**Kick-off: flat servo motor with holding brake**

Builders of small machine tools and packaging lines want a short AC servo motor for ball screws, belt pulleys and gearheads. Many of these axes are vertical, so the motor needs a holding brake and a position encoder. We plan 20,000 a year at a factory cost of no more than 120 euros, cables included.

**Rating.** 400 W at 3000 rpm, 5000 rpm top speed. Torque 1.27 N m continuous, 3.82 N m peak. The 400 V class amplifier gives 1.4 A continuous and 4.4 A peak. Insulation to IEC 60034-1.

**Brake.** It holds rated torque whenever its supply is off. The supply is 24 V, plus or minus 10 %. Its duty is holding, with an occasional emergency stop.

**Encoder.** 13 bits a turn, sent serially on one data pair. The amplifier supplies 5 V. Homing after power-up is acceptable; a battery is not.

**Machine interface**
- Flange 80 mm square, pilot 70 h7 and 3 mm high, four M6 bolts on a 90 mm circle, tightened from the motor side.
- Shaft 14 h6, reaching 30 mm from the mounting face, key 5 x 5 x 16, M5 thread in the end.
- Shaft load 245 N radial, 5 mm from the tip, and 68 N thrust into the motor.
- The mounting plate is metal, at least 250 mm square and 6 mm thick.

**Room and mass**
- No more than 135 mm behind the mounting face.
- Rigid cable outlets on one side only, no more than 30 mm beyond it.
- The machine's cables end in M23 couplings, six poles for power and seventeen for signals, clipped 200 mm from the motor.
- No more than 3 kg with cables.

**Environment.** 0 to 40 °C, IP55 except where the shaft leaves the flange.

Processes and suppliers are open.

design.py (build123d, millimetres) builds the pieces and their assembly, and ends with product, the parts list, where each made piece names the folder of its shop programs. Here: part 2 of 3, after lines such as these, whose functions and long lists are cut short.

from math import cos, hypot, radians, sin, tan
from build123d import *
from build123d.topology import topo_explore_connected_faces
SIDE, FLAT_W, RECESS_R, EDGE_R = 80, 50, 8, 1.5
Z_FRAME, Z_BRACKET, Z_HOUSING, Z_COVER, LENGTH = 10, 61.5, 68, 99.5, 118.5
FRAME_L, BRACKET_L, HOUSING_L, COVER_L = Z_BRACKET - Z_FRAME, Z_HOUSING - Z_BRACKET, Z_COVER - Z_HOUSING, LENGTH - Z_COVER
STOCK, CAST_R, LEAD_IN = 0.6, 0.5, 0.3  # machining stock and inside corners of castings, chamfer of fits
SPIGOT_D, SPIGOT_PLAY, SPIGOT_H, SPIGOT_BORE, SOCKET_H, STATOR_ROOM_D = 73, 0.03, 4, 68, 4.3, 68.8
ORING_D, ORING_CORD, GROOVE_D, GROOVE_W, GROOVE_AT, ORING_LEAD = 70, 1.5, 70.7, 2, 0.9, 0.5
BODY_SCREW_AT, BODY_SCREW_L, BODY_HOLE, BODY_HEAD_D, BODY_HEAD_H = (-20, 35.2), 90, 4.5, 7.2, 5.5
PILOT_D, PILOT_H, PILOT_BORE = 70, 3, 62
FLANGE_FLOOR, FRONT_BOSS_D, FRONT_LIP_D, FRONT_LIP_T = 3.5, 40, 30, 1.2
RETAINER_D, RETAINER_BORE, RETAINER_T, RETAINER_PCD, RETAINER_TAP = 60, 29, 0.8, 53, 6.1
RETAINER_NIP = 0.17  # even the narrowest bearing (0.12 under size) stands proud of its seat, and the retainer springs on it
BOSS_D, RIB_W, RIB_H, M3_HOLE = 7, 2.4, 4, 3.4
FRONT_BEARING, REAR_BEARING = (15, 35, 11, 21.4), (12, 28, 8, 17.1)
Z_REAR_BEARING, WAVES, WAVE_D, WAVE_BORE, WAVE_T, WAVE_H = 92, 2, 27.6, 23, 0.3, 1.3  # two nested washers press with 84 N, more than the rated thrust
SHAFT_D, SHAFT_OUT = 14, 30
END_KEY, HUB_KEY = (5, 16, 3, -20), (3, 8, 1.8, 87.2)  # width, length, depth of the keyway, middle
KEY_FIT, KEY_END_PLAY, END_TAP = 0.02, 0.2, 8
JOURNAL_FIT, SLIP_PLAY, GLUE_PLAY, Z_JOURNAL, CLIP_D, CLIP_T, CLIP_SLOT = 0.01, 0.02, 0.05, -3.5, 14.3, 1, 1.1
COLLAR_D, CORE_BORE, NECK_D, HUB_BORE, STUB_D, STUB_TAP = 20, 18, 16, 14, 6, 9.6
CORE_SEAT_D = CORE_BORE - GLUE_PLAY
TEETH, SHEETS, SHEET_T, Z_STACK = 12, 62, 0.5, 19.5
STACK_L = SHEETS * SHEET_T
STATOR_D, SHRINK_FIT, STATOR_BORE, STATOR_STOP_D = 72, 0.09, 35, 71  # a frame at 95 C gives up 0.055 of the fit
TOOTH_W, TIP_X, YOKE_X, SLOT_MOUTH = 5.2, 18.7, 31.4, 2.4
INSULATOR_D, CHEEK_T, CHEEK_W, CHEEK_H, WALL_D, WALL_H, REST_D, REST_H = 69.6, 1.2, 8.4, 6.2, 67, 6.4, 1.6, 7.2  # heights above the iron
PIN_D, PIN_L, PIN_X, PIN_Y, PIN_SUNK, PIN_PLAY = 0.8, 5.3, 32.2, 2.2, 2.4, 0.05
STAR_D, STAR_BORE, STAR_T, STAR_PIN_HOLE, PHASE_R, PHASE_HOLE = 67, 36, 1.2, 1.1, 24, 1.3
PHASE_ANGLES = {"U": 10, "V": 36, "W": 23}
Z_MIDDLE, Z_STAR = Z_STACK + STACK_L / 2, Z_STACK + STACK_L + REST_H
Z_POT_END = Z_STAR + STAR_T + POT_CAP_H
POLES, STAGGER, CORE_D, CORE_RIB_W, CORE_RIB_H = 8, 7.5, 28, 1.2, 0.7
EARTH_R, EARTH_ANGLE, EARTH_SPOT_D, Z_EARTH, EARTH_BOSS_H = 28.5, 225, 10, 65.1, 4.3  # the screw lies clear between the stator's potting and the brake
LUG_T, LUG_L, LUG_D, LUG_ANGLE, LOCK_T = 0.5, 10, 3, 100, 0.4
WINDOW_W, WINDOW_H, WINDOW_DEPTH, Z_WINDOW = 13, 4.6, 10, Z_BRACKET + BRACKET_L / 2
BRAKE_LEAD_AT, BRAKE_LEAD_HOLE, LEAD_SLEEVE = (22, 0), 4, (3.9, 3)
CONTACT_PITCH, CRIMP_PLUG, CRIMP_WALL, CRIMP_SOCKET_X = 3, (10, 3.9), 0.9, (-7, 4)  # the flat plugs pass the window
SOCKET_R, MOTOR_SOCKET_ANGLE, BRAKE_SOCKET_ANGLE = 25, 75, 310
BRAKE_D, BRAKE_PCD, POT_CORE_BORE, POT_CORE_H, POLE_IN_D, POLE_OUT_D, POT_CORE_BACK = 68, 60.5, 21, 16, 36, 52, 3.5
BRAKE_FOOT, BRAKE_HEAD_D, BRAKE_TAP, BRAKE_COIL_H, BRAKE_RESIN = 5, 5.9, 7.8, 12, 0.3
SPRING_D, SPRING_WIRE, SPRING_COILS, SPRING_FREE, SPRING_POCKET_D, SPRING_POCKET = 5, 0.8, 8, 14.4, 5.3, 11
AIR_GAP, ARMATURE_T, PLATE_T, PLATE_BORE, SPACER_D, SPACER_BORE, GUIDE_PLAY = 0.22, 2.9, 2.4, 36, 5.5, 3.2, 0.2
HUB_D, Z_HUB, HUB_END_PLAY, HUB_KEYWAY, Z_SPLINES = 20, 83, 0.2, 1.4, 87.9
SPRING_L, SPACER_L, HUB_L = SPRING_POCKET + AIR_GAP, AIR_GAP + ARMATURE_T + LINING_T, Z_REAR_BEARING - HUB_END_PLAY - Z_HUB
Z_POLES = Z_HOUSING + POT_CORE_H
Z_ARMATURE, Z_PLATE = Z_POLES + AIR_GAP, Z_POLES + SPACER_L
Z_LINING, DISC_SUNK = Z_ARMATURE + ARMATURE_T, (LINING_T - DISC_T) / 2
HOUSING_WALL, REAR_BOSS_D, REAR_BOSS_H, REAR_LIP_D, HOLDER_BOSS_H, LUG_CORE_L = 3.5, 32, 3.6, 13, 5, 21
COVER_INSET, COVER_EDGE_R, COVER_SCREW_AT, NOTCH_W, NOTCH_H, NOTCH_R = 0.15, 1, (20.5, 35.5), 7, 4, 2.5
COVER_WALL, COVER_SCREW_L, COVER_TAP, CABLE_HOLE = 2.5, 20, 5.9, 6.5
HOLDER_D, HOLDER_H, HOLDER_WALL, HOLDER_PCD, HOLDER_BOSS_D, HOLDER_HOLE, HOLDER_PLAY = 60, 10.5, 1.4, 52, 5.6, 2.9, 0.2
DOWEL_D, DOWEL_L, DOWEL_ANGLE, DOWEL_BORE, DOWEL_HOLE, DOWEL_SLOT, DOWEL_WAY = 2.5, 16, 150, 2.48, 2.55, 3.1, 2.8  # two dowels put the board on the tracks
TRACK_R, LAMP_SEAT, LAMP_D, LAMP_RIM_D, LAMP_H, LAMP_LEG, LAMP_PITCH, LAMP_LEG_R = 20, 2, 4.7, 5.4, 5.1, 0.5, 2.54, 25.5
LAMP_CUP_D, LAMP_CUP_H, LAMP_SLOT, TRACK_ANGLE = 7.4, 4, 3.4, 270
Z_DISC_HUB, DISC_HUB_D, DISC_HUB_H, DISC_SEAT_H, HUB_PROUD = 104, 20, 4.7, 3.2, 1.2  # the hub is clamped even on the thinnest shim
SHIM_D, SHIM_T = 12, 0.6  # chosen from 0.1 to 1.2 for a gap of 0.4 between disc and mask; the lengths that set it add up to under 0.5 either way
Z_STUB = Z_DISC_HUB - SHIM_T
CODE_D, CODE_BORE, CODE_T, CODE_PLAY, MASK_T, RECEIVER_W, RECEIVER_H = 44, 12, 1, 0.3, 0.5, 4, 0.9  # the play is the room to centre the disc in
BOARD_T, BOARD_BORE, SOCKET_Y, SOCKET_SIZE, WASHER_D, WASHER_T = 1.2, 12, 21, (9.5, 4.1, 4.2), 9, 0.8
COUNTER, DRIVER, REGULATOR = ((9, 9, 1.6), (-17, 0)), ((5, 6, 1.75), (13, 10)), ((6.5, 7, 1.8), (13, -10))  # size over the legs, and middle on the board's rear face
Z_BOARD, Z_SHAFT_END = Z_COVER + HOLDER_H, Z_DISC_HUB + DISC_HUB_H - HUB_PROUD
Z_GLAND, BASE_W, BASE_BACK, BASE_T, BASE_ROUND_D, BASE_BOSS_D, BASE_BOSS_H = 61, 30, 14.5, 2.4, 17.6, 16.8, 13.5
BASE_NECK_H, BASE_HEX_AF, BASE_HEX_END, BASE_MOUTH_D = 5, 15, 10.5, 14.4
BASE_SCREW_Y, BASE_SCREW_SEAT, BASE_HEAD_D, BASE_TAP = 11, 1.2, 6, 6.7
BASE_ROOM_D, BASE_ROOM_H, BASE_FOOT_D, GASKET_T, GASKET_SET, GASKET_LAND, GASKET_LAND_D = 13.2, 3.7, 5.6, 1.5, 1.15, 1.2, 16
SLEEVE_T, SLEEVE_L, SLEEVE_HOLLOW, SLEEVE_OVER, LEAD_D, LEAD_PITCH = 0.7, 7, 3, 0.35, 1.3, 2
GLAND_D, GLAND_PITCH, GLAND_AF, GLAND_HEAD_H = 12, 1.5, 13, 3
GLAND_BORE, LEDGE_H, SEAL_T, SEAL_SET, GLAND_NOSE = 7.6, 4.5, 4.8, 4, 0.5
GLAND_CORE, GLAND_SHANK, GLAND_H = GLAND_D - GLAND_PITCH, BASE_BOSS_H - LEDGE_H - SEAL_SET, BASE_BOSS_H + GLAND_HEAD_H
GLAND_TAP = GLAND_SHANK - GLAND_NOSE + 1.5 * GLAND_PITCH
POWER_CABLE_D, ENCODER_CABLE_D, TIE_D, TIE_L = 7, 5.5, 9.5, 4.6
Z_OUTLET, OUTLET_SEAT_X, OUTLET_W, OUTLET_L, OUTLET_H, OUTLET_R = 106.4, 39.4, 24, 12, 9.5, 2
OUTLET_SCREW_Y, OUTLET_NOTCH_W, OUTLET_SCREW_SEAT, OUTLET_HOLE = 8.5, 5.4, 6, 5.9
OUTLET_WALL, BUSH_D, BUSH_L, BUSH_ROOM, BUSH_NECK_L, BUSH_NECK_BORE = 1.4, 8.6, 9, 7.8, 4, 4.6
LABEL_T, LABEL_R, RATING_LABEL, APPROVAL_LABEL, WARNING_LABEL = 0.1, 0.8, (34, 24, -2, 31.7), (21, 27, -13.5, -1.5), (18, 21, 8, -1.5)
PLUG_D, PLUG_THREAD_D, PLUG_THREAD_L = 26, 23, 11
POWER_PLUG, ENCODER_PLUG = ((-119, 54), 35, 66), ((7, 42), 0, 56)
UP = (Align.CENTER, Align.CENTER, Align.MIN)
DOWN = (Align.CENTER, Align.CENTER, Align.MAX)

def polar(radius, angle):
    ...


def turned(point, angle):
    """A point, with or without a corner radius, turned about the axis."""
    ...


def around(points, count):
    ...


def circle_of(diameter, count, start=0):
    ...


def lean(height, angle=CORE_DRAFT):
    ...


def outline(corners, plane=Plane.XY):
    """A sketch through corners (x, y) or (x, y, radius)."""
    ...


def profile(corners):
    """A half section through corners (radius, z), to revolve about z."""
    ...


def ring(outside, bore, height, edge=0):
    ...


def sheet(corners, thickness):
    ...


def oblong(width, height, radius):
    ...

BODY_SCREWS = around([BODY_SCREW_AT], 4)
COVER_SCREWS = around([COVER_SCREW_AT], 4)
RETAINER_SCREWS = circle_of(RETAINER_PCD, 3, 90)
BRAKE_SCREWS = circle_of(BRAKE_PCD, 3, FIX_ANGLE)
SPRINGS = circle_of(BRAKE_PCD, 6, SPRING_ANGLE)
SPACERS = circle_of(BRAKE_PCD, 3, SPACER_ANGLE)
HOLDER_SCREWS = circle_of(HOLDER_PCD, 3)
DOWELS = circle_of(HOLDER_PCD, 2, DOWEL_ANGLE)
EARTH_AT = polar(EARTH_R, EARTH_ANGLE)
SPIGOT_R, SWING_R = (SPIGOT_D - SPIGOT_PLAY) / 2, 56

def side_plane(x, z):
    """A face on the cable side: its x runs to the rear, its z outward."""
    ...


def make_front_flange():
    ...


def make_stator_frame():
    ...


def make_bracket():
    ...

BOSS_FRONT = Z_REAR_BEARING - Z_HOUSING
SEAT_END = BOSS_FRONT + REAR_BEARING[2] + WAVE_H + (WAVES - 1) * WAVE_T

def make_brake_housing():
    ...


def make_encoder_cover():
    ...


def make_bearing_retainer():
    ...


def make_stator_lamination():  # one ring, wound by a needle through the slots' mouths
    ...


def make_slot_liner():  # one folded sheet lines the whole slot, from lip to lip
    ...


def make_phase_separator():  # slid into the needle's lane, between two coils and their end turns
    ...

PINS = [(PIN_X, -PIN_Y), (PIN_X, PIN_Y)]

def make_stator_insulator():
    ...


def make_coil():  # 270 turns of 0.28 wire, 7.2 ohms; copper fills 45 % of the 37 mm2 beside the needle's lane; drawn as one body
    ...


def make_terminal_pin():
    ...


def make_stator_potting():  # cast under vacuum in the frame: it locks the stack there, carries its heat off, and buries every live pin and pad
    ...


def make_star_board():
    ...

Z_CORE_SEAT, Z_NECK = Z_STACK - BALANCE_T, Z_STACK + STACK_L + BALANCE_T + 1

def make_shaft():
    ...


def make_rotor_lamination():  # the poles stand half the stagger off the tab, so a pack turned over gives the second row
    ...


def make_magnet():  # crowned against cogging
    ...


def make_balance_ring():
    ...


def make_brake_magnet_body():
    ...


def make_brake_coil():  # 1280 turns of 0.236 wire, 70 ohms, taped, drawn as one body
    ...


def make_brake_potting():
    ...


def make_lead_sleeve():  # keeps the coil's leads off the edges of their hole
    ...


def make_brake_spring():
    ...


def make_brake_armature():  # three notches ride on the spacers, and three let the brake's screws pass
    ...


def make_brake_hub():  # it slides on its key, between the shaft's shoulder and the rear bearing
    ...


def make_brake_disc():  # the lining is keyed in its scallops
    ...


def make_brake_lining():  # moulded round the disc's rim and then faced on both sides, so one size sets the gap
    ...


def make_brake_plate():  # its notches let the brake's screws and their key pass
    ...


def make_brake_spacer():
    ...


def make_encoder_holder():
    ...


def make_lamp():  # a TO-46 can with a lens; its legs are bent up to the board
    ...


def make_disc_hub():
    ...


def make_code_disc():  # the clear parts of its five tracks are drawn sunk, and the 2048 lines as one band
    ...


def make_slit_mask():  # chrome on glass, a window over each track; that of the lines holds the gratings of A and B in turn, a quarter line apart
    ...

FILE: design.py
def make_dowel():
    with BuildPart() as dowel:
        Cylinder(DOWEL_D / 2, DOWEL_L, align=UP)
        chamfer(dowel.edges().filter_by(GeomType.CIRCLE), LEAD_IN)
    return dowel.part


def make_receiver():
    with BuildPart() as receiver:
        Box(RECEIVER_W, RECEIVER_W, RECEIVER_H, align=DOWN)
    return receiver.part


def make_chip(size):  # drawn as one block with its legs
    with BuildPart() as chip:
        Box(*size, align=UP)
    return chip.part


LAMP_LEGS = [turned((LAMP_LEG_R, y), TRACK_ANGLE) for y in (-LAMP_PITCH / 2, LAMP_PITCH / 2)]


def make_encoder_board():
    with BuildPart() as board:
        add(ring(HOLDER_D, BOARD_BORE, BOARD_T))
        with Locations(*HOLDER_SCREWS):
            Hole(2.7 / 2)
        with Locations(*LAMP_LEGS):
            Hole(0.9 / 2)
        with BuildSketch():  # a hole and a slot for the dowels
            with Locations(DOWELS[0]):
                Circle(DOWEL_HOLE / 2)
            with Locations(DOWELS[1]):
                SlotOverall(DOWEL_SLOT, DOWEL_HOLE, rotation=DOWEL_ANGLE)
        extrude(amount=BOARD_T, mode=Mode.SUBTRACT)
    return board.part


def plug_body(play):
    """The keyed nose of the board's plug, along -y from the socket's mouth."""
    width, depth, height = SOCKET_SIZE
    with BuildPart() as nose:
        with Locations((0, depth / 2, height / 2)):
            Box(width - 2 + play, depth - 1, height - 1.8 + play, align=(Align.CENTER, Align.MAX, Align.CENTER))
            with Locations((width / 4, 0, 1)):
                Box(1 + play, depth - 1, 1.2 + play, align=(Align.CENTER, Align.MAX, Align.CENTER))
    return nose.part


def make_board_socket():  # JST GH, 5 poles, side entry
    with BuildPart() as housing:
        Box(*SOCKET_SIZE, align=UP)
        add(plug_body(0), mode=Mode.SUBTRACT)
    return housing.part


def make_board_plug():  # JST GH, 5 poles
    width, depth, height = SOCKET_SIZE
    with BuildPart() as plug:
        add(plug_body(0))
        with Locations((0, depth / 2, height / 2)):
            Box(width - 1, 2.5, height - 1, align=(Align.CENTER, Align.MIN, Align.CENTER))
    return plug.part


# ---------------------------------------------------------------- cable outlets

BASE_SCREWS = [(Z_WINDOW - Z_GLAND, y) for y in (-BASE_SCREW_Y, BASE_SCREW_Y)]
LEAD_HOLES = [(Z_WINDOW - Z_GLAND, (k - 2.5) * LEAD_PITCH) for k in range(6)]


def base_outline():
    corner = BASE_W / 2 - BASE_SCREW_Y
    front = Z_WINDOW - Z_GLAND - corner
    with BuildSketch() as plan:
        add(outline([(front, -BASE_W / 2, corner), (BASE_BACK, -BASE_W / 2, 1.5), (BASE_BACK, BASE_W / 2, 1.5), (front, BASE_W / 2, corner)]))
        Circle(BASE_ROUND_D / 2)
    return plan.sketch


def base_moulding():
    radius = BASE_BOSS_D / 2
    with BuildPart() as boss:  # a round neck, then the gland's hexagon with its turned-off corners
        with BuildSketch(Plane.XY.offset(BASE_NECK_H)):
            RegularPolygon(BASE_HEX_AF / 2, 6, major_radius=False, rotation=30)
        extrude(amount=BASE_BOSS_H - BASE_NECK_H, taper=0.7)
        Cylinder(BASE_ROUND_D / 2, BASE_NECK_H, align=UP)
        revolve(profile([(0, 0), (radius, 0), (radius - lean(BASE_HEX_END, 0.7), BASE_HEX_END), (BASE_MOUTH_D / 2, BASE_BOSS_H), (0, BASE_BOSS_H)]), Axis.Z, mode=Mode.INTERSECT)
    with BuildPart() as base:
        extrude(base_outline(), BASE_T, taper=2)
        add(boss.part)
        with Locations(*BASE_SCREWS):  # feet that seat on the bracket and set the gasket's squeeze
            Cylinder(BASE_FOOT_D / 2, GASKET_SET + 0.05, align=DOWN)
        core = GLAND_CORE / 2
        revolve(profile([(0, 0), (BASE_ROOM_D / 2, 0), (core, BASE_ROOM_H), (GLAND_BORE / 2, BASE_ROOM_H), (GLAND_BORE / 2, LEDGE_H),
                         (core - lean(BASE_BOSS_H - LEDGE_H, 0.6), LEDGE_H), (core, BASE_BOSS_H), (0, BASE_BOSS_H)]),
                Axis.Z, mode=Mode.SUBTRACT)  # room for the leads to spread, the seal's ledge, and the thread's core hole
        with Locations(*[(x, y, BASE_T) for x, y in BASE_SCREWS]):
            CounterBoreHole(M3_HOLE / 2, BASE_HEAD_D / 2, BASE_T - BASE_SCREW_SEAT)
    return base.part


def make_gland_base():  # of insulating material, so that it needs no earth
    with BuildPart() as base:
        add(base_moulding())
        with Locations((0, 0, BASE_BOSS_H)):
            Hole(GLAND_D / 2, GLAND_TAP)  # M12 x 1.5
    return base.part


def window(inset):
    with BuildSketch() as opening:
        with Locations((Z_WINDOW - Z_GLAND, 0)):
            SlotOverall(WINDOW_W - 2 * inset, WINDOW_H - 2 * inset, rotation=90)
    return opening.sketch


def make_base_gasket():
    with BuildPart() as gasket:
        with BuildSketch():
            add(base_outline())
            with Locations(*BASE_SCREWS):
                Circle(BASE_FOOT_D / 2 + 0.15, mode=Mode.SUBTRACT)
        extrude(amount=GASKET_SET)
        with BuildSketch():  # the raised land that the base squeezes
            Circle(GASKET_LAND_D / 2)
            add(window(-GASKET_LAND))
        extrude(amount=GASKET_T)
        extrude(window(-SLEEVE_OVER), -SLEEVE_L)  # a plug, squeezed in the bracket's window and round each lead
        chamfer(gasket.faces().sort_by(Axis.Z)[0].edges(), 2 * LEAD_IN)
        extrude(window(SLEEVE_T), SLEEVE_HOLLOW, both=True, mode=Mode.SUBTRACT)
        with Locations(*LEAD_HOLES):
            Hole(LEAD_D / 2)
    return gasket.part


def hexagon(across, z, height):
    """A hexagon with turned-off corners."""
    with BuildPart() as nut:
        with Locations((0, 0, z)):
            Cylinder(0.56 * across, height, align=UP)
        chamfer(nut.faces().sort_by(Axis.Z)[-1].edges(), 0.07 * across)
        with BuildSketch(Plane.XY.offset(z)):
            RegularPolygon(across / 2, 6, major_radius=False)
        extrude(amount=height, mode=Mode.INTERSECT)
    return nut.part


def make_gland_seal():  # the screw squeezes it onto the jacket
    return ring(GLAND_CORE, POWER_CABLE_D, SEAL_T)


def make_gland_screw():
    with BuildPart() as screw:
        add(hexagon(GLAND_AF, 0, GLAND_HEAD_H))
        Cylinder(GLAND_D / 2, GLAND_SHANK - GLAND_NOSE, align=DOWN)
        Cylinder(GLAND_CORE / 2 - LEAD_IN, GLAND_SHANK, align=DOWN)
        Hole(GLAND_BORE / 2)
    return screw.part


def make_cable_tie():
    with BuildPart() as tie:
        add(ring(TIE_D, POWER_CABLE_D, TIE_L, 0.4))
        with Locations((POWER_CABLE_D / 2 + 0.2, 0)):
            Box(3, TIE_L, TIE_L, align=(Align.MIN, Align.CENTER, Align.MIN))
    return tie.part


OUTLET_SCREWS = [(0, -OUTLET_SCREW_Y), (0, OUTLET_SCREW_Y)]


def make_encoder_outlet():
    room = OUTLET_SCREW_SEAT - OUTLET_WALL
    with BuildPart() as outlet:
        extrude(outline(oblong(OUTLET_L, OUTLET_W, OUTLET_R)), OUTLET_H, taper=1)
        fillet(outlet.faces().sort_by(Axis.Z)[-1].edges(), 1)
        with BuildSketch(Plane.XY.offset(OUTLET_H)):  # notches for the screw heads
            with Locations(*[(0, 1.4 * y) for _, y in OUTLET_SCREWS]):
                SlotCenterToCenter(0.8 * OUTLET_SCREW_Y, OUTLET_NOTCH_W, rotation=90)
        extrude(amount=OUTLET_SCREW_SEAT - OUTLET_H, taper=1, mode=Mode.SUBTRACT)
        with BuildSketch():  # cored out beside the screws
            with GridLocations(OUTLET_L - 2 * OUTLET_WALL - 1.8, 2 * OUTLET_SCREW_Y - 1.2, 2, 2):
                RectangleRounded(1.8, 5.2, 0.6)
        extrude(amount=room, taper=1, mode=Mode.SUBTRACT)
        fillet(outlet.edges().filter_by_position(Axis.Z, room - 0.01, room + 0.01), 0.4)
        revolve(profile([(0, 0), (BUSH_D / 2 + 0.3, 0), (BUSH_D / 2, BUSH_ROOM), (OUTLET_HOLE / 2, BUSH_ROOM), (OUTLET_HOLE / 2, OUTLET_H), (0, OUTLET_H)]),
                Axis.Z, mode=Mode.SUBTRACT)  # pocket for the bush
        with Locations(*OUTLET_SCREWS):
            Cone(1.45, 1.35, OUTLET_SCREW_SEAT, align=UP, mode=Mode.SUBTRACT)
    return outlet.part


def make_cable_bush():  # the outlet squeezes it onto the jacket, and its neck lines the cover's hole
    with BuildPart() as bush:
        revolve(profile([(ENCODER_CABLE_D / 2, BUSH_L), (BUSH_D / 2, BUSH_L), (BUSH_D / 2 + 0.3, 0), (CABLE_HOLE / 2, 0), (CABLE_HOLE / 2, -BUSH_NECK_L),
                         (BUSH_NECK_BORE / 2, -BUSH_NECK_L), (BUSH_NECK_BORE / 2, 1), (ENCODER_CABLE_D / 2, 1)]), Axis.Z)
    return bush.part


def make_label(size):
    return sheet(oblong(*size[:2], LABEL_R), LABEL_T)


def make_rating_label():
    return make_label(RATING_LABEL)


def make_approval_label():
    return make_label(APPROVAL_LABEL)


def make_warning_label():
    return make_label(WARNING_LABEL)


# ---------------------------------------------------------------- bought parts

def plug_shell(length, start, joint):
    """The shell of an M23 x 1 coupling, from its cable end: clamp sleeve, body, and the thread for the mating nut."""
    r, thread, neck = PLUG_D / 2, PLUG_THREAD_D / 2, length - PLUG_THREAD_L
    with BuildPart() as shell:
        revolve(profile([(0, start), (r - 0.8, start), (r, start + 0.8), (r, joint - 0.6), (r - 1, joint - 0.6), (r - 1, joint + 0.6), (r, joint + 0.6),
                         (r, neck - 0.6), (r - 0.6, neck), (thread - 1, neck), (thread - 1, neck + 1.5), (thread, neck + 2), (thread, length - 0.7),
                         (thread - 0.7, length), (thread - 1.5, length), (thread - 1.5, neck - 4), (0, neck - 4)]), Axis.Z)
    return shell.part


def make_power_plug_shell():
    with BuildPart() as shell:
        add(plug_shell(POWER_PLUG[2], 8, 24))
        add(hexagon(23.2, -9, 9), rotation=(180, 0, 0))
        Cylinder(8, 6, align=UP, mode=Mode.SUBTRACT)
    return shell.part


def make_power_plug_seal():
    return ring(16, POWER_CABLE_D, 5.5, 0.5)


def make_encoder_plug_shell():
    return plug_shell(ENCODER_PLUG[2], 0, 14)


def make_encoder_plug_nut():
    with BuildPart() as nut:
        add(hexagon(17, 0, 4))
        add(hexagon(12, 4, 4))
        Hole(ENCODER_CABLE_D / 2)
    return nut.part


def plug_insert(contacts, size):
    with BuildPart() as insert:
        Cylinder(PLUG_THREAD_D / 2 - 1.5, 4, align=UP)
        with Locations(*contacts):
            Cylinder(size / 2, PLUG_THREAD_L + 1, align=UP)
        with Locations((0, PLUG_THREAD_D / 2 - 2.3)):  # the key
            Box(2, 1.4, PLUG_THREAD_L + 3, align=UP)
    return insert.part


def make_power_plug_insert():  # U, V, W, earth and two for the brake
    return plug_insert(circle_of(12, 6), 2)


def make_encoder_plug_insert():
    return plug_insert(circle_of(14, 11) + circle_of(7, 5) + [(0, 0)], 1)


def make_inner_ring(bearing):
    bore, _, width, shoulder = bearing
    return ring(shoulder, bore, width, LEAD_IN)


def make_outer_ring(bearing):
    """With its balls and both seals."""
    _, outside, width, shoulder = bearing
    r, land, lip = outside / 2, outside / 2 - 2.8, shoulder / 2 + 0.05
    with BuildPart() as part:
        revolve(profile([(lip, 0.3), (land, 0.3), (land, 0), (r - 0.5, 0), (r, 0.5), (r, width - 0.5), (r - 0.5, width), (land, width), (land, width - 0.3), (lip, width - 0.3)]), Axis.Z)
    return part.part


def make_wave_washer():
    wave = (WAVE_H - WAVE_T) / 2
    rims = [Edge.make_spline([(*polar(d / 2, a), wave + wave * cos(radians(3 * a))) for a in range(0, 360, 10)], periodic=True) for d in (WAVE_BORE, WAVE_D)]
    with BuildPart() as washer:
        extrude(Face.make_surface_from_curves(*rims), amount=WAVE_T, dir=(0, 0, 1))
    return washer.part


def make_circlip():  # DIN 471, 15 x 1
    inner = CLIP_D / 2
    with BuildPart() as clip:
        with BuildSketch():
            with Locations((0, 0.44)):
                Circle(inner + 1.76)
            with Locations((0, -0.6 * inner)):
                Rectangle(10.1, inner, align=(Align.CENTER, Align.MAX))
            Circle(inner + 3.6, mode=Mode.INTERSECT)
            Circle(inner, mode=Mode.SUBTRACT)
            Rectangle(3.3, CLIP_D, align=(Align.CENTER, Align.MAX), mode=Mode.SUBTRACT)
            with Locations((-3.35, -8.4), (3.35, -8.4)):
                Circle(0.85, mode=Mode.SUBTRACT)
        extrude(amount=CLIP_T)
    return clip.part


def make_key(size):
    width, length = size[:2]
    with BuildPart() as key:
        with BuildSketch():
            SlotOverall(length, width)
        extrude(amount=width)
        chamfer(key.edges().group_by(Axis.Z)[0] + key.edges().group_by(Axis.Z)[-1], LEAD_IN)
    return key.part


def make_crimp_plug(poles):  # a cut corner keys it; half of it is in the socket
    (length, height), half = CRIMP_PLUG, (poles * CONTACT_PITCH + CRIMP_WALL) / 2
    low, high = CRIMP_WALL, CRIMP_WALL + height
    with BuildPart() as plug:
        extrude(outline([(-half, low), (half, low), (half, high - 1), (half - 1, high), (-half, high)], Plane.YZ.offset(CRIMP_SOCKET_X[1])), length / 2, both=True)
    return plug.part


def make_crimp_socket(poles):  # its mouth looks along +x
    back, mouth = CRIMP_SOCKET_X
    with BuildPart() as housing:
        with Locations(((back + mouth) / 2, 0)):
            Box(mouth - back, poles * CONTACT_PITCH + 3 * CRIMP_WALL, CRIMP_PLUG[1] + 2 * CRIMP_WALL, align=UP)
        add(make_crimp_plug(poles), mode=Mode.SUBTRACT)
    return housing.part


def make_o_ring():
    with BuildPart() as seal:
        Torus((ORING_D + ORING_CORD) / 2, ORING_CORD / 2)
    return seal.part


def make_earth_lug():
    with BuildPart() as lug:
        with BuildSketch():
            Circle(2.8)
            Rectangle(LUG_L, LUG_D, align=(Align.MIN, Align.CENTER))
            Circle(3.2 / 2, mode=Mode.SUBTRACT)
        extrude(amount=LUG_T)
        with BuildSketch(Plane.YZ.offset(LUG_L)):  # the crimp barrel
            with Locations((0, LUG_D / 2)):
                Circle(LUG_D / 2)
                Circle(0.7, mode=Mode.SUBTRACT)
        extrude(amount=-4.5)
    return lug.part


HEADS = {("ISO4762", 3): (5.5, 3, 0.3), ("ISO4762", 4): (7, 4, 0.4), ("ISO7380", 3): (5.7, 1.65, 1.4), ("ISO7045", 2.5): (5, 2.1, 1.2)}


def make_screw(standard, size, length):
    head, height, crown = HEADS[standard, size]
    with BuildPart() as screw:
        revolve(profile([(0, -length), (0.38 * size, -length), (size / 2, 0.12 * size - length), (size / 2, 0), (head / 2, 0), (head / 2, height, crown), (0, height)]), Axis.Z)
        with BuildSketch(Plane.XY.offset(height)):
            if standard == "ISO7045":
                Rectangle(size, 0.6)
                Rectangle(0.6, size)
            else:
                RegularPolygon(0.39 * size if standard == "ISO4762" else 1, 6, major_radius=False)
        extrude(amount=-0.55 * height, mode=Mode.SUBTRACT)
    return screw.part


# ---------------------------------------------------------------- places

MOTOR = Pos(0, 0, SIDE / 2) * Rot(90, 0, 0)
FLIP = Rot(180, 0, 0)
BASE = MOTOR * side_plane(SIDE / 2 + GASKET_SET, Z_GLAND).location
OUTLET = MOTOR * side_plane(OUTLET_SEAT_X, Z_OUTLET).location
MOTOR_SOCKET = Pos(*polar(SOCKET_R, MOTOR_SOCKET_ANGLE), Z_POT_END) * Rot(0, 0, MOTOR_SOCKET_ANGLE + 90)
BRAKE_SOCKET = Pos(*polar(SOCKET_R, BRAKE_SOCKET_ANGLE), Z_HOUSING) * Rot(0, 0, BRAKE_SOCKET_ANGLE - 90) * FLIP
TOOTH_ANGLES = [360 * k / TEETH for k in range(TEETH)]


def at(z, spot=(0, 0), angle=0):
    return MOTOR * Pos(*spot, z) * Rot(0, 0, angle)


def lying(plug):
    spot, heading, _ = plug
    return Plane((*spot, PLUG_D / 2), x_dir=(0, 0, 1), z_dir=(*polar(1, heading), 0)).location


def point(x, y, z):
    """A point of the motor in the product's frame."""
    return [x, -z, SIDE / 2 + y]


if __name__ == "__main__":
    stator_lamination, rotor_lamination, insulator, coil = make_stator_lamination(), make_rotor_lamination(), make_stator_insulator(), make_coil()
    pin, magnet, balance_ring, o_ring = make_terminal_pin(), make_magnet(), make_balance_ring(), make_o_ring()
    liner, separator, wave_washer, spring, spacer, dowel = make_slot_liner(), make_phase_separator(), make_wave_washer(), make_brake_spring(), make_brake_spacer(), make_dowel()
    body_screw, cover_screw = make_screw("ISO4762", 4, BODY_SCREW_L), make_screw("ISO4762", 3, COVER_SCREW_L)
    m3x10, m3x16, m3x6, m3x8 = make_screw("ISO4762", 3, 10), make_screw("ISO7380", 3, 16), make_screw("ISO7380", 3, 6), make_screw("ISO7380", 3, 8)
    board_screw, outlet_screw = make_screw("ISO7045", 2.5, 16), make_screw("ISO7045", 2.5, 10)
    groove = GROOVE_AT + GROOVE_W / 2
    assembly = Compound(children=[
        at(Z_FRAME) * make_stator_frame(),  # Stator frame-1
        at(0) * make_front_flange(),  # Front flange-1
        at(Z_BRACKET) * make_bracket(),  # Bracket-1
        at(Z_HOUSING) * make_brake_housing(),  # Brake housing-1
        at(Z_COVER) * make_encoder_cover(),  # Encoder cover-1
        *[at(z) * o_ring for z in (Z_FRAME + groove, Z_BRACKET - groove, Z_HOUSING + groove, Z_COVER + groove)],  # O-ring
        *[at(Z_COVER - BODY_HEAD_H, spot) * body_screw for spot in BODY_SCREWS],  # Body screw
        *[at(LENGTH - NOTCH_H, spot) * cover_screw for spot in COVER_SCREWS],  # Cover screw
        *[at(Z_STACK + k * SHEET_T) * stator_lamination for k in range(SHEETS)],  # Stator lamination
        at(Z_STACK) * FLIP * insulator,  # Stator insulator-1
        at(Z_STACK + STACK_L) * insulator,  # Stator insulator-2
        *[at(Z_MIDDLE, angle=a) * liner for a in TOOTH_ANGLES],  # Slot liner
        *[at(Z_STACK + STACK_L + WALL_H - PIN_SUNK, spot) * pin for spot in around(PINS, TEETH)],  # Terminal pin
        *[at(Z_MIDDLE, angle=a) * coil for a in TOOTH_ANGLES],  # Stator coil
        *[at(Z_MIDDLE, angle=a) * separator for a in TOOTH_ANGLES],  # Phase separator
        at(Z_MIDDLE) * make_stator_potting(),  # Stator potting-1
        at(Z_STAR) * make_star_board(),  # Star board-1
        MOTOR * MOTOR_SOCKET * make_crimp_socket(3),  # Motor socket-1
        MOTOR * MOTOR_SOCKET * make_crimp_plug(3),  # Motor plug-1
        at(0) * make_shaft(),  # Shaft-1
        at(END_KEY[3], (0, SHAFT_D / 2 - END_KEY[2])) * Plane.ZX.location * make_key(END_KEY),  # Key-1
        at(HUB_KEY[3], (0, (HUB_BORE - SLIP_PLAY) / 2 - HUB_KEY[2])) * Plane.ZX.location * make_key(HUB_KEY),  # Hub key-1
        *[at(z) * balance_ring for z in (Z_CORE_SEAT, Z_STACK + STACK_L)],  # Balance ring
        *[at(Z_STACK + k * SHEET_T) * rotor_lamination for k in range(SHEETS // 2)],  # Rotor lamination
        *[at(Z_MIDDLE + (k + 1) * SHEET_T) * Rot(0, 180, 0) * rotor_lamination for k in range(SHEETS // 2)],  # Rotor lamination
        *[at(Z_STACK + (row + 0.5) * STACK_L / 2, angle=(row - 0.5) * STAGGER + 360 * k / POLES) * magnet for row in (0, 1) for k in range(POLES)],  # Rotor magnet
        at(0) * make_inner_ring(FRONT_BEARING),  # Front bearing inner ring-1
        at(0) * make_outer_ring(FRONT_BEARING),  # Front bearing outer ring-1
        at(-CLIP_T) * make_circlip(),  # Circlip-1
        at(-RETAINER_T) * make_bearing_retainer(),  # Bearing retainer-1
        *[at(-RETAINER_T, spot) * FLIP * m3x6 for spot in RETAINER_SCREWS],  # Retainer screw, thread lock
        at(Z_REAR_BEARING) * make_inner_ring(REAR_BEARING),  # Rear bearing inner ring-1
        at(Z_REAR_BEARING) * make_outer_ring(REAR_BEARING),  # Rear bearing outer ring-1
        *[at(Z_REAR_BEARING + REAR_BEARING[2] + k * WAVE_T) * wave_washer for k in range(WAVES)],  # Wave washer
        at(Z_EARTH + LUG_T, EARTH_AT, LUG_ANGLE) * FLIP * make_earth_lug(),  # Earth lug-1
        at(Z_EARTH + LUG_T, EARTH_AT) * ring(6, 3.2, LOCK_T),  # Earth washer-1
        at(Z_EARTH + LUG_T + LOCK_T, EARTH_AT) * make_screw("ISO7380", 3, 5),  # Earth screw-1
        at(Z_HOUSING) * make_brake_magnet_body(),  # Brake magnet body-1
        at(Z_HOUSING + POT_CORE_BACK) * make_brake_coil(),  # Brake coil-1
        at(Z_HOUSING + POT_CORE_BACK) * make_brake_potting(),  # Brake potting-1
        at(Z_HOUSING, BRAKE_LEAD_AT) * make_lead_sleeve(),  # Lead sleeve-1
        MOTOR * BRAKE_SOCKET * make_crimp_socket(2),  # Brake socket-1
        MOTOR * BRAKE_SOCKET * make_crimp_plug(2),  # Brake plug-1
        *[at(Z_HOUSING + BRAKE_FOOT, spot) * m3x10 for spot in BRAKE_SCREWS],  # Brake screw, thread lock
        *[at(Z_POLES - SPRING_POCKET, spot) * spring for spot in SPRINGS],  # Brake spring
        *[at(Z_POLES, spot) * spacer for spot in SPACERS],  # Brake spacer
        at(Z_ARMATURE) * make_brake_armature(),  # Brake armature-1
        at(Z_HUB) * make_brake_hub(),  # Brake hub-1
        at(Z_LINING + DISC_SUNK) * make_brake_disc(),  # Brake disc-1
        at(Z_LINING) * make_brake_lining(),  # Brake lining-1
        at(Z_PLATE) * make_brake_plate(),  # Brake plate-1
        *[at(Z_PLATE + PLATE_T, spot) * m3x16 for spot in SPACERS],  # Plate screw, thread lock
        *[at(Z_COVER - HOUSING_WALL, spot) * dowel for spot in DOWELS],  # Board dowel
        at(Z_COVER) * make_encoder_holder(),  # Encoder holder-1

        at(Z_COVER + LAMP_SEAT, polar(TRACK_R, TRACK_ANGLE), TRACK_ANGLE) * make_lamp(),  # Encoder lamp-1
        at(Z_STUB) * ring(SHIM_D, STUB_D, SHIM_T),  # Gap shim-1
        at(Z_DISC_HUB) * make_disc_hub(),  # Disc hub-1
        at(Z_DISC_HUB + DISC_SEAT_H) * make_code_disc(),  # Code disc-1
        at(Z_DISC_HUB + DISC_HUB_H) * ring(WASHER_D, 3.2, WASHER_T),  # Hub washer-1
        at(Z_DISC_HUB + DISC_HUB_H + WASHER_T) * m3x10,  # Hub screw, thread lock-1
        at(Z_BOARD) * make_encoder_board(),  # Encoder board-1
        at(Z_BOARD, polar(TRACK_R, TRACK_ANGLE)) * make_receiver(),  # Encoder receiver-1
        at(Z_BOARD - RECEIVER_H, polar(TRACK_R, TRACK_ANGLE), TRACK_ANGLE) * make_slit_mask(),  # Slit mask-1
        at(Z_BOARD + BOARD_T, COUNTER[1]) * make_chip(COUNTER[0]),  # Encoder counter-1
        at(Z_BOARD + BOARD_T, DRIVER[1]) * make_chip(DRIVER[0]),  # Encoder driver-1
        at(Z_BOARD + BOARD_T, REGULATOR[1]) * make_chip(REGULATOR[0]),  # Encoder regulator-1
        at(Z_BOARD + BOARD_T, (0, SOCKET_Y)) * make_board_socket(),  # Board socket-1
        at(Z_BOARD + BOARD_T, (0, SOCKET_Y)) * make_board_plug(),  # Board plug-1
        *[at(Z_BOARD + BOARD_T, spot) * board_screw for spot in HOLDER_SCREWS],  # Board screw, thread lock
        BASE * Pos(0, 0, -GASKET_SET) * make_base_gasket(),  # Base gasket-1
        BASE * make_gland_base(),  # Gland base-1
        *[BASE * Pos(x, y, BASE_SCREW_SEAT) * m3x8 for x, y in BASE_SCREWS],  # Base screw, thread lock
        BASE * Pos(0, 0, LEDGE_H) * make_gland_seal(),  # Gland seal-1
        BASE * Pos(0, 0, BASE_BOSS_H) * make_gland_screw(),  # Gland screw-1
        BASE * Pos(0, 0, GLAND_H + 1) * make_cable_tie(),  # Cable tie-1
        OUTLET * make_cable_bush(),  # Cable bush-1
        OUTLET * make_encoder_outlet(),  # Encoder outlet-1
        *[OUTLET * Pos(x, y, OUTLET_SCREW_SEAT) * outlet_screw for x, y in OUTLET_SCREWS],  # Outlet screw, thread lock
        Pos(point(RATING_LABEL[2], SIDE / 2, RATING_LABEL[3])) * make_rating_label(),  # Rating label-1
        at(LENGTH, APPROVAL_LABEL[2:]) * make_approval_label(),  # Approval label-1
        at(LENGTH, WARNING_LABEL[2:]) * make_warning_label(),  # Warning label-1
        lying(POWER_PLUG) * make_power_plug_shell(),  # Power plug shell-1
        lying(POWER_PLUG) * Pos(0, 0, 0.5) * make_power_plug_seal(),  # Power plug seal-1
        lying(POWER_PLUG) * Pos(0, 0, POWER_PLUG[2] - PLUG_THREAD_L - 4) * make_power_plug_insert(),  # Power plug insert-1
        lying(ENCODER_PLUG) * make_encoder_plug_shell(),  # Encoder plug shell-1
        lying(ENCODER_PLUG) * FLIP * make_encoder_plug_nut(),  # Encoder plug nut-1
        lying(ENCODER_PLUG) * Pos(0, 0, ENCODER_PLUG[2] - PLUG_THREAD_L - 4) * make_encoder_plug_insert(),  # Encoder plug insert-1
    ])

    # Electrics. Fuses, amplifier, brake relay with its surge guard, and stop button stand in the machine's cabinet.
    # Motor rail: 400 V, three phases from the amplifier, 1.4 A rated, 4.4 A peak. Power plug 1, 2, 4 - power cable - leads U, V, W (0.34 mm2, ETFE, 600 V)
    #   - motor plug and socket - star board - terminal pins - 12 coils in star, two parallel branches of two coils a phase. The stop button cuts it.
    # Earth: power plug - green and yellow lead - lug on the bracket's bare spot face, under a lock washer and screw - bare joint faces - all housings.
    # Brake rail: 24 V, 0.34 A from the brake relay. Power plug 5, 6 - two leads - brake plug and socket - brake coil, 70 ohms. Without current the brake holds.
    # Encoder rail: 5 V, 0.1 A from the amplifier. Encoder plug - encoder cable - 5 V, 0 V, data pair and shield - board plug - encoder board,
    #   which feeds the lamp, and through its 3.3 V regulator the receiver, the counter and the driver of the data pair.
    CORE_WIRE_D = 0.9

    def on_body(*points):
        """Cable points in the motor's own coordinates, with or without a direction."""
        return [["body", point(*p[:3]), *([[p[3], -p[5], p[4]]] if len(p) > 3 else [])] for p in points]

    def on_floor(plug, depth):
        spot, heading, _ = plug
        x, y = polar(1, heading)
        return ["body", [spot[0] + depth * x, spot[1] + depth * y, PLUG_D / 2], [x, y, 0]]

    X_JACKET = -(SIDE / 2 + GASKET_SET + LEDGE_H + 0.5)

    def wire(colour, *points):
        return {"d": LEAD_D, "finish": colour + " plastic", "through": on_body(*points)}

    def lead(colour, place, *inside):
        """A lead from the power cable's jacket through gland and window; place counts from the window's middle."""
        y = place * LEAD_PITCH
        share, rise = {0.5: (0.7, 1.7), 1.5: (0.35, 0.2), 2.5: (0.44, 0.9)}[abs(place)]  # where it lies in the jacket
        way_in = [(X_JACKET, share * y, Z_GLAND + rise, 1, 0.05 * y, 0.45), (-41, 0.85 * y, Z_WINDOW - 0.5),
                  *[(depth - SIDE / 2, y, Z_WINDOW, 1, 0, 0) for depth in (SLEEVE_HOLLOW, SLEEVE_L)]]
        return wire(colour, *way_in, *inside)

    def contact(socket, x, place):
        """Where a lead enters the back of a socket, or of its plug; place counts inward from the middle."""
        spot = (socket * Pos(x, place * CONTACT_PITCH, CRIMP_WALL + CRIMP_PLUG[1] / 2)).position
        return (*spot, *(Plane(socket).x_dir * (1 if x < 0 else -1)))

    def sweep(*points):
        """Points as radius, angle and z."""
        return [(*polar(radius, angle), z) for radius, angle, z in points]

    X_SOCKET, X_PLUG = CRIMP_SOCKET_X[0], CRIMP_SOCKET_X[1] + CRIMP_PLUG[0] / 2

    def phase_lead(colour, place):
        """From the window, a quarter turn round the shaft, to the motor plug."""
        radius = 23.2 - 1.8 * place
        return lead(colour, 1.5 - place, *sweep((radius + 2, 161 + 3 * place, Z_WINDOW), (radius + 0.4, 138, 64), (radius + 3.4 - 0.8 * place, 110 + 2 * place, 63.5)), contact(MOTOR_SOCKET, X_PLUG, place))

    def phase_tail(colour, place, name, *way):
        """From the star board, out of the potting, to the motor socket."""
        pad = polar(PHASE_R, PHASE_ANGLES[name])
        return wire(colour, (*pad, Z_STAR + STAR_T / 2, 0, 0, 1), (*pad, Z_POT_END, 0, 0, 1), *sweep(*way), contact(MOTOR_SOCKET, X_SOCKET, place))

    def brake_lead(place):
        """From the window, past the earth lug, to the brake plug."""
        radius = 20.9 - 1.4 * place
        return lead("black", place - 1, *sweep((radius + 2.6, 190 - 4 * place, Z_WINDOW), (radius, 215, 65), (radius + 1.8, 248, 65), (radius + 5.6 - 1.6 * place, 277 - 3 * place, 65.1)),
                    contact(BRAKE_SOCKET, X_PLUG, place))

    def brake_tail(place):
        """From the brake coil, through its sleeve, to the brake socket."""
        x, y = BRAKE_LEAD_AT[0] - 1.4 * place, BRAKE_LEAD_AT[1]
        return wire("black", *[(x, y, z, 0, 0, -1) for z in (Z_HOUSING + POT_CORE_BACK, Z_HOUSING)], (x + 1 - 0.6 * place, y - 3.2, 64), (x + 2.4 - 1.2 * place, y - 9.5 + 2 * place, 64.5), contact(BRAKE_SOCKET, X_SOCKET, place))

    def core(colour, place):
        """A core from the board plug, a quarter turn round the holder, to the encoder cable's jacket."""
        z_plug, (dr, dz) = Z_BOARD + BOARD_T + SOCKET_SIZE[2] / 2, polar(1, 72 * place)
        return {"d": CORE_WIRE_D, "finish": colour + " plastic", "through": on_body(
            (-1.25 * place, SOCKET_Y + SOCKET_SIZE[1] / 2 + 2.5, z_plug, 0, 1, 0), (*polar(32 + dr, 108), z_plug + dz - 0.5),
            (*polar(32.6 + dr, 125), 111 + dz), *[(*polar(r, angle), z + place * CORE_WIRE_D) for r, angle, z in ((32, 145, 108), (31.4, 167, Z_OUTLET + 0.4))],
            (-37.5, 0.3 + dr, Z_OUTLET + dz, -1, 0, 0), (-41, dr, Z_OUTLET + dz, -1, 0, 0))}

    lug_x, lug_y = polar(1, LUG_ANGLE)
    cables = [
        {"d": POWER_CABLE_D, "finish": "black rubber", "through": [
            *on_body((X_JACKET, 0, Z_GLAND, -1, 0, 0), (X_JACKET - 17, 0, Z_GLAND, -1, 0, 0)),
            *[["body", spot] for spot in ([-88, -66, 33], [-112, -68, 25], [-135, -61, 17], [-150, -40, 11], [-151, -10, 9], [-143, 24, 11])], on_floor(POWER_PLUG, 0), on_floor(POWER_PLUG, 6)]},
        {"d": ENCODER_CABLE_D, "finish": "black rubber", "through": [
            *on_body((-41, 0, Z_OUTLET, -1, 0, 0), (-47, 0, Z_OUTLET, -1, 0, 0)),
            *[["body", spot] for spot in ([-61, -92, 44], [-67, -62, 53], [-72, -25, 57], [-68, 0, 54], [-54, 20, 44], [-36, 37, 27])], on_floor(ENCODER_PLUG, -8), on_floor(ENCODER_PLUG, 0)]},
        phase_lead("red", -1), phase_lead("white", 0), phase_lead("blue", 1),
        phase_tail("red", -1, "U", (24.7, 16, 64.5), (26.6, 28, 65.4), (29.2, 48, 64)), phase_tail("white", 0, "V", (24.8, 41, 63.9), (26.3, 51, 63.9)),
        phase_tail("blue", 1, "W", (23.2, 28, 64), (22.5, 39, 64.9), (23.4, 49, 63.9)),
        brake_lead(-0.5), brake_lead(0.5), brake_tail(-0.5), brake_tail(0.5),
        lead("green", -2.5, (-25, -5.9, Z_WINDOW), (EARTH_AT[0] + LUG_L * lug_x, EARTH_AT[1] + LUG_L * lug_y, Z_EARTH + LUG_T - LUG_D / 2, -lug_x, -lug_y, 0)),
        *[core(colour, place) for place, colour in enumerate(("red", "black", "blue", "white", "grey"), -2)],
    ]

    def copies(name, count):
        return [f"{name}-{k + 1}" for k in range(count)]

    def made(name, material, finish):
        return {name: {"folder": name.lower().replace(" ", "_"), "material": material, "finish": finish}}

    def bought(what, material, finish, grams, **more):
        return {"bought": what, "material": material, "finish": finish, "grams": grams, **more}

    def thread(size, pitch, start, end, male=False):
        return {"male": male, "d": size, "pitch": pitch, "from": list(start), "to": list(end)}

    def fit(diameter, z, size, position=None, ra=1.6):
        return {"at": [diameter / 2, 0, z], "size": size, "ra": ra, **({"position": position} if position else {})}

    def held(datums, *features):
        return {"general": "ISO 2768-mK", "datums": [list(spot) for spot in datums], "features": list(features)}

    def level(x, z, within):
        return {"at": [x, 0, z], "place": within}

    def thick(x, size, within):
        return held([(x, 0, 0)], level(x, size, within))

    LAND, MOUTH, FACE_X = SPIGOT_H - 0.8, SOCKET_H / 2, SIDE / 2 - 1.5  # on a spigot, in a socket, on a joint face
    FORWARD, REARWARD, CABLE_SIDE = [0, 1, 0], [0, -1, 0], [-1, 0, 0]

    def put(names, way=REARWARD, travel=30):
        return {"put": [names] if isinstance(names, str) else names, "from": way, "travel": travel}

    def stacked(sheets, way=REARWARD):
        return [{"put": sheets[:1]}, *[put(name, way, 5) for name in sheets[1:]]]

    def mouth(socket):
        x, y, _ = Plane(socket).x_dir
        return [x, 0, y]

    stator_sheets, rotor_sheets, magnets = copies("Stator lamination", SHEETS), copies("Rotor lamination", SHEETS), copies("Rotor magnet", 2 * POLES)
    packs, liners, separators = (rotor_sheets[:SHEETS // 2], rotor_sheets[SHEETS // 2:]), copies("Slot liner", TEETH), copies("Phase separator", TEETH)
    insulators, pins, coils, springs = copies("Stator insulator", 2), copies("Terminal pin", 2 * TEETH), copies("Stator coil", TEETH), copies("Brake spring", 6)
    POWER_COUPLING, ENCODER_COUPLING = "M23 power coupling, 6 poles, 630 V, 20 A, IP67", "M23 signal coupling, 17 poles, 125 V, 3.6 A, IP67"
    GH_PAIR, CRIMP_PAIR = "JST GH connector, 5 poles, 50 V, 1 A", "keyed crimp connector, wire to wire, pitch 3, 600 V, 5 A, 125 C"

    product = {
        "name": "Flat AC servo motor, 400 W, with holding brake and encoder",
        "yearly": 20000,
        "pieces": {
            **made("Front flange", "aluminium A380", "black paint"),
            **made("Stator frame", "aluminium 6063-T6", "black paint"),
            **made("Bracket", "aluminium A380", "black paint"),
            **made("Brake housing", "aluminium A380", "black paint"),
            **made("Encoder cover", "aluminium A380", "black paint"),
            **made("Bearing retainer", "stainless spring steel 301", "steel"),
            **made("Stator lamination", "electrical steel M400-50A", "steel"),  # the strip of both cores is bought with its bonding varnish
            **made("Stator insulator", "PBT-GF30 V0", "black plastic"),
            **made("Terminal pin", "brass C260", "tin"),
            **made("Star board", "FR4", "green plastic"),
            "Shaft": {"folder": "shaft", "material": "steel C45", "finish": "bright steel", "threads": [thread(5, 0.8, (0, 0, -SHAFT_OUT), (0, 0, END_TAP - SHAFT_OUT))]},
            **made("Rotor lamination", "electrical steel M400-50A", "steel"),
            **made("Balance ring", "brass C360", "brass"),
            **made("Brake magnet body", "sintered steel", "blackened steel"),
            **made("Brake spring", "spring steel", "steel"),
            **made("Brake armature", "steel DC01", "blackened steel"),
            **made("Brake hub", "sintered steel", "steel"),  # iron, copper and carbon
            **made("Brake disc", "steel DC01", "dark grey steel"),
            **made("Brake lining", "bakelite", "brown plastic"),  # a friction grade of phenolic, filled with aramid and brass, 0.35 or more on hard steel
            **made("Brake plate", "steel DC01", "blackened steel"),
            **made("Brake spacer", "free-cutting steel 11SMnPb30", "bright steel"),
            **made("Encoder holder", "PPS-GF40", "black plastic"),
            **made("Disc hub", "aluminium 6061-T6", "aluminium"),
            **made("Encoder board", "FR4", "green plastic"),
            **made("Gland base", "PA6-GF30 V0", "black plastic"),
            **made("Base gasket", "rubber NBR", "black rubber"),
            **made("Encoder outlet", "PA6-GF30", "black plastic"),
            **made("Cable bush", "rubber NBR", "black rubber"),
            **made("Rating label", "PET", "#d8dadb plastic"),
            **made("Approval label", "PET", "#c4c6c4 plastic"),
            **made("Warning label", "PET", "#c4c6c4 plastic"),
            "Stator coil": bought("enamelled copper wire 0.28, class F, motor winding 400 V 1.4 A, 270 turns", "copper", "copper", 14.1),
            "Slot liner": bought("aramid paper slot liner 0.2, folded, 37 long, 220 C", "aramid paper", "#e6dcc3 plastic", 0.3),
            "Phase separator": bought("aramid paper strip 0.25 x 13 x 44, 220 C", "aramid paper", "#e6dcc3 plastic", 0.14),
            "Stator potting": bought("epoxy potting resin, class F", "epoxy", "clear", 30),
            "Rotor magnet": bought("NdFeB arc magnet N45SH, 3 x 10 x 15.4, nickel plated", "neodymium", "nickel", 2.9),
            "Brake coil": bought("enamelled copper wire 0.236, brake winding 24 V 8.3 W, 2.3 N m", "copper", "copper", 69),
            "Brake potting": bought("epoxy potting resin, class F", "epoxy", "black plastic", 2),
            "Lead sleeve": bought("silicone insulating sleeve, bore 3, 3.5 long, 180 C", "silicone", "white rubber", 0.02),
            "Motor socket": bought(CRIMP_PAIR + ", 3 poles, socket", "PA6", "white plastic", 0.9),
            "Motor plug": bought(CRIMP_PAIR + ", 3 poles, plug", "PA6", "white plastic", 0.6),
            "Brake socket": bought(CRIMP_PAIR + ", 2 poles, socket", "PA6", "white plastic", 0.7),
            "Brake plug": bought(CRIMP_PAIR + ", 2 poles, plug", "PA6", "white plastic", 0.4),
            "Front bearing inner ring": {"bought": "BEARING 6202"},
            "Front bearing outer ring": {"bought": "BEARING 6202"},
            "Rear bearing inner ring": {"bought": "BEARING 6001"},
            "Rear bearing outer ring": {"bought": "BEARING 6001"},
            "Wave washer": bought("wave spring washer for bearing 6001, 27.6 x 23 x 0.3, free height 3.42, 40 N at 1.4, 20 N/mm", "spring steel", "bright steel", 0.43, flexible=True),
            "Circlip": bought("shaft circlip DIN 471 15 x 1, groove 14.3 x 1.1", "spring steel", "blackened spring steel", 0.72),
            "Key": bought("parallel key DIN6885 A 5 x 5 x 16, steel C45", "steel C45", "bright steel", 2.9),
            "Hub key": bought("parallel key DIN6885 A 3 x 3 x 8, steel C45", "steel C45", "bright steel", 0.5),
            "Board dowel": bought("dowel pin ISO 8734 2.5 m6 x 16, hardened", "steel", "bright steel", 0.6),
            "O-ring": {"bought": "ORING 70x1.5", "material": "rubber NBR"},
            "Body screw": {"bought": "ISO4762 M4x90", "finish": "blackened steel"},
            "Cover screw": {"bought": "ISO4762 M3x20", "finish": "blackened steel"},
            "Retainer screw, thread lock": {"bought": "ISO7380 M3x6"},
            "Earth screw": {"bought": "ISO7380 M3x5"},
            "Brake screw, thread lock": {"bought": "ISO4762 M3x10"},
            "Hub screw, thread lock": {"bought": "ISO4762 M3x10"},
            "Plate screw, thread lock": {"bought": "ISO7380 M3x16"},
            "Board screw, thread lock": {"bought": "ISO7045 M2.5x16"},
            "Outlet screw, thread lock": {"bought": "ISO7045 M2.5x10"},
            "Base screw, thread lock": {"bought": "ISO7380 M3x8", "finish": "blackened steel"},
            "Hub washer": bought("large or penny washer ISO7093 M3, 9 x 0.8, zinc steel", "steel", "zinc steel", 0.35),
            "Gap shim": bought("shim ring DIN 988 6 x 12 x 0.6, from a set of 0.1 to 1.2", "steel", "bright steel", 0.4),
            "Earth washer": bought("toothed lock washer DIN 6797 A 3.2, 6 x 0.4, zinc plated", "spring steel", "zinc steel", 0.06),
            "Earth lug": bought("bare crimp ring terminal M3, 0.25-0.75 mm2", "copper", "tin", 0.35),
            "Encoder lamp": bought("infrared point-source LED with collimating lens, TO-46, 850 nm, 20 mA, 125 C", "steel", "nickel", 0.3),
            "Code disc": bought("encoder code disc, chrome on glass, 2048 lines with index and commutation tracks, 44 x 12 x 1", "glass", "clear", 3.5),
            "Slit mask": bought("encoder reticle, chrome on glass, for 2048 lines with index and commutation tracks, 4 x 4 x 0.5", "glass", "clear", 0.02),
            "Encoder receiver": bought("photodiode array chip for optical encoders, 6 channels, 3.3 V, 125 C, DFN-8", "epoxy", "black plastic", 0.05),
            "Encoder counter": bought("microcontroller with quadrature counter and serial port, 3.3 V, 125 C, LQFP-32", "epoxy", "black plastic", 0.2),
            "Encoder driver": bought("RS-485 transceiver, 3.3 V, 125 C, SO-8", "epoxy", "black plastic", 0.08),
            "Encoder regulator": bought("linear voltage regulator, 5 V to 3.3 V, 125 C, SOT-223", "epoxy", "black plastic", 0.12),
            "Board socket": bought(GH_PAIR + ", board socket", "PA6", "white plastic", 0.2),
            "Board plug": bought(GH_PAIR + ", cable plug", "PBT", "white plastic", 0.1),
            "Gland seal": bought("gland seal ring for M12 x 1.5, NBR, 10.5 x 7 x 4.8, cable 6 to 7 mm", "rubber NBR", "black rubber", 0.3),
            "Gland screw": bought("gland pressure screw M12 x 1.5, nylon, bore 7.6", "PA6", "black plastic", 0.7,
                                  threads=[thread(GLAND_D, GLAND_PITCH, (0, 0, 0), (0, 0, GLAND_NOSE - GLAND_SHANK), True)]),
            "Cable tie": bought("cable tie 4.6 x 120, nylon", "PA6", "black plastic", 0.3),
            "Power plug shell": bought(POWER_COUPLING, "brass", "nickel", 105),
            "Power plug seal": bought(POWER_COUPLING, "rubber", "black rubber", 1),
            "Power plug insert": bought(POWER_COUPLING, "PA6", "black plastic", 9),
            "Encoder plug shell": bought(ENCODER_COUPLING, "brass", "nickel", 85),
            "Encoder plug nut": bought(ENCODER_COUPLING, "PA6", "black plastic", 2),
            "Encoder plug insert": bought(ENCODER_COUPLING, "PA6", "black plastic", 7),
        },
        "bodies": {  # the friction disc also floats along its splines, by the brake's gap
            "body": ["Stator frame-1"],
            "rotor": ["Shaft-1", "Key-1", "Hub key-1", "Circlip-1", *copies("Balance ring", 2), *rotor_sheets, *magnets, "Front bearing inner ring-1", "Rear bearing inner ring-1",
                      "Brake hub-1", "Brake disc-1", "Brake lining-1", "Gap shim-1", "Disc hub-1", "Code disc-1", "Hub washer-1", "Hub screw, thread lock-1"],
            "armature": ["Brake armature-1"],
        },
        "joins": [
            *[[a, b, "glue"] for pack in (stator_sheets, *packs) for a, b in zip(pack, pack[1:])],  # bonding varnish
            *[[name, "Stator frame-1", "press"] for name in stator_sheets],  # shrunk into the frame at 170 C
            *[[name, insulators[1], "glue"] for name in pins],
            *[[name, coils[k // 2], "solder"] for k, name in enumerate(pins)],
            *[[name, "Star board-1", "solder"] for name in pins],
            *[[name, "Stator potting-1", "glue"] for name in (*coils, *liners, *separators, *insulators, "Star board-1", "Stator frame-1", "Motor socket-1")],
            *[[name, "Shaft-1", "glue"] for name in rotor_sheets],  # retaining compound
            *[[name, "Shaft-1", "press"] for name in (*copies("Balance ring", 2), "Key-1", "Hub key-1", "Front bearing inner ring-1", "Rear bearing inner ring-1")],
            *[[name, packs[k // POLES][SHEETS // 4 - 1], "glue"] for k, name in enumerate(magnets)],  # to every sheet under it
            ["Circlip-1", "Shaft-1", "snap"],
            ["Brake coil-1", "Brake potting-1", "glue"], *[[name, "Brake magnet body-1", "glue"] for name in ("Brake potting-1", "Lead sleeve-1", "Brake socket-1")],
            ["Brake lining-1", "Brake disc-1", "overmould"],
            *[[name, "Brake housing-1", "press"] for name in copies("Board dowel", 2)],
            ["Code disc-1", "Disc hub-1", "glue"], ["Encoder lamp-1", "Encoder holder-1", "glue"], ["Slit mask-1", "Encoder receiver-1", "glue"],
            ["Encoder receiver-1", "Encoder board-1", "solder"], ["Board socket-1", "Encoder board-1", "solder"], *[[f"Encoder {chip}-1", "Encoder board-1", "solder"] for chip in ("counter", "driver", "regulator")], ["Encoder lamp-1", "Encoder board-1", "solder"],
            *[[name + " plug-1", name + " socket-1", "press"] for name in ("Motor", "Brake", "Board")],  # they latch
            ["Rating label-1", "Stator frame-1", "glue"], ["Approval label-1", "Encoder cover-1", "glue"], ["Warning label-1", "Encoder cover-1", "glue"],
        ],
        "joints": [
            {"name": "shaft", "type": "hinge", "on": "body", "moves": "rotor", "at": point(0, 0, 0), "axis": FORWARD, "after": {"brake release": AIR_GAP}},
            {"name": "brake release", "type": "slide", "on": "body", "moves": "armature", "at": point(0, 0, Z_ARMATURE), "axis": FORWARD, "range": [0, AIR_GAP]},  # the coil pulls it
        ],
        "stops": [{"joint": "brake release", "at": 0, "between": ["Brake armature-1", "Brake lining-1"]},
                  {"joint": "brake release", "at": AIR_GAP, "between": ["Brake armature-1", "Brake magnet body-1"]}],
        "springs": [{"copy": name, "from": ["body", point(*spot, Z_POLES - SPRING_POCKET)], "to": ["armature", point(*spot, Z_ARMATURE)]} for name, spot in zip(springs, SPRINGS)],
        "drives": [{"joint": "shaft", "by": ["Stator coil-1", "Rotor magnet-1"], "rated": 1.27, "peak": 3.82, "speed": 5000 * 6, "brake": True}],
        "cables": cables,
        "tolerances": {  # the lengths from the front bearing to the rear keep the wave washers' room within 0.35, and the brake hub's place within 0.25
            "Front flange": held([(FACE_X, 0, 0), (PILOT_D / 2, 0, -PILOT_H / 2)], fit(PILOT_D, -PILOT_H / 2, "h7"),
                                 fit(FRONT_BEARING[1], FRONT_BEARING[2] / 2, "H7", 0.02, 0.8), fit(2 * SPIGOT_R, Z_FRAME + LAND, "h7", 0.03),
                                 level(FRONT_BOSS_D / 2, RETAINER_NIP, 0.02), level(FRONT_LIP_D / 2 + 1, FRONT_BEARING[2], 0.02), level(FACE_X, Z_FRAME, 0.03)),
            "Stator frame": held([(FACE_X, 0, 0), (SPIGOT_D / 2, 0, MOUTH)], fit(SPIGOT_D, MOUTH, "H7"),
                                 fit(STATOR_D, FRAME_L / 2, [-0.021, 0.009], 0.03), fit(SPIGOT_D, FRAME_L - MOUTH, "H7", 0.03), level(FACE_X, FRAME_L, 0.04)),
            "Bracket": held([(FACE_X, 0, 0), (SPIGOT_R, 0, -LAND)], fit(2 * SPIGOT_R, -LAND, "h7"), fit(2 * SPIGOT_R, BRACKET_L + LAND, "h7", 0.03),
                            level(FACE_X, BRACKET_L, 0.03), {"at": [*polar(EARTH_R + EARTH_SPOT_D / 4, EARTH_ANGLE), Z_EARTH - Z_BRACKET], "place": 0.05}),
            "Brake housing": held([(FACE_X, 0, 0), (SPIGOT_D / 2, 0, MOUTH)], fit(SPIGOT_D, MOUTH, "H7"),
                                  fit(REAR_BEARING[1], BOSS_FRONT + REAR_BEARING[2] / 2, "H7", 0.02, 0.8), fit(2 * SPIGOT_R, HOUSING_L + LAND, "h7"),
                                  level(WAVE_BORE / 2, SEAT_END, 0.05), level(TRACK_R, HOUSING_L, 0.04),
                                  *[{"at": [x, y, HOUSING_L - HOUSING_WALL / 2], "size": "H7", "position": 0.05} for x, y in DOWELS]),
            "Encoder cover": held([(FACE_X, 0, 0), (SPIGOT_D / 2, 0, MOUTH)], fit(SPIGOT_D, MOUTH, "H7")),
            "Shaft": held([(COLLAR_D / 2 - 1, 0, FRONT_BEARING[2]), (FRONT_BEARING[0] / 2, 0, FRONT_BEARING[2] / 2)], fit(SHAFT_D, END_KEY[3] / 3, "h6", 0.02, 0.8),
                          fit(FRONT_BEARING[0] + JOURNAL_FIT, FRONT_BEARING[2] / 2, "h5", ra=0.4),
                          fit(REAR_BEARING[0] + JOURNAL_FIT, Z_REAR_BEARING + REAR_BEARING[2] / 2, "h5", 0.01, 0.4),
                          fit(CORE_SEAT_D, Z_MIDDLE, "js5", 0.01, 0.8), fit(HUB_BORE - SLIP_PLAY, Z_HUB + HUB_L / 2, "h6", ra=0.8),
                          fit(STUB_D - SLIP_PLAY, (Z_STUB + Z_SHAFT_END) / 2, "h6", 0.01, 0.8),
                          level(HUB_BORE / 2 + 0.4, Z_HUB, 0.05), level(REAR_BEARING[0] / 2 + 0.4, Z_REAR_BEARING, 0.05), level(STUB_D / 2 + 1, Z_STUB, 0.05)),
            "Stator lamination": held([(TIP_X + 2, 0, 0)], fit(STATOR_D + SHRINK_FIT, SHEET_T / 2, "js6")),
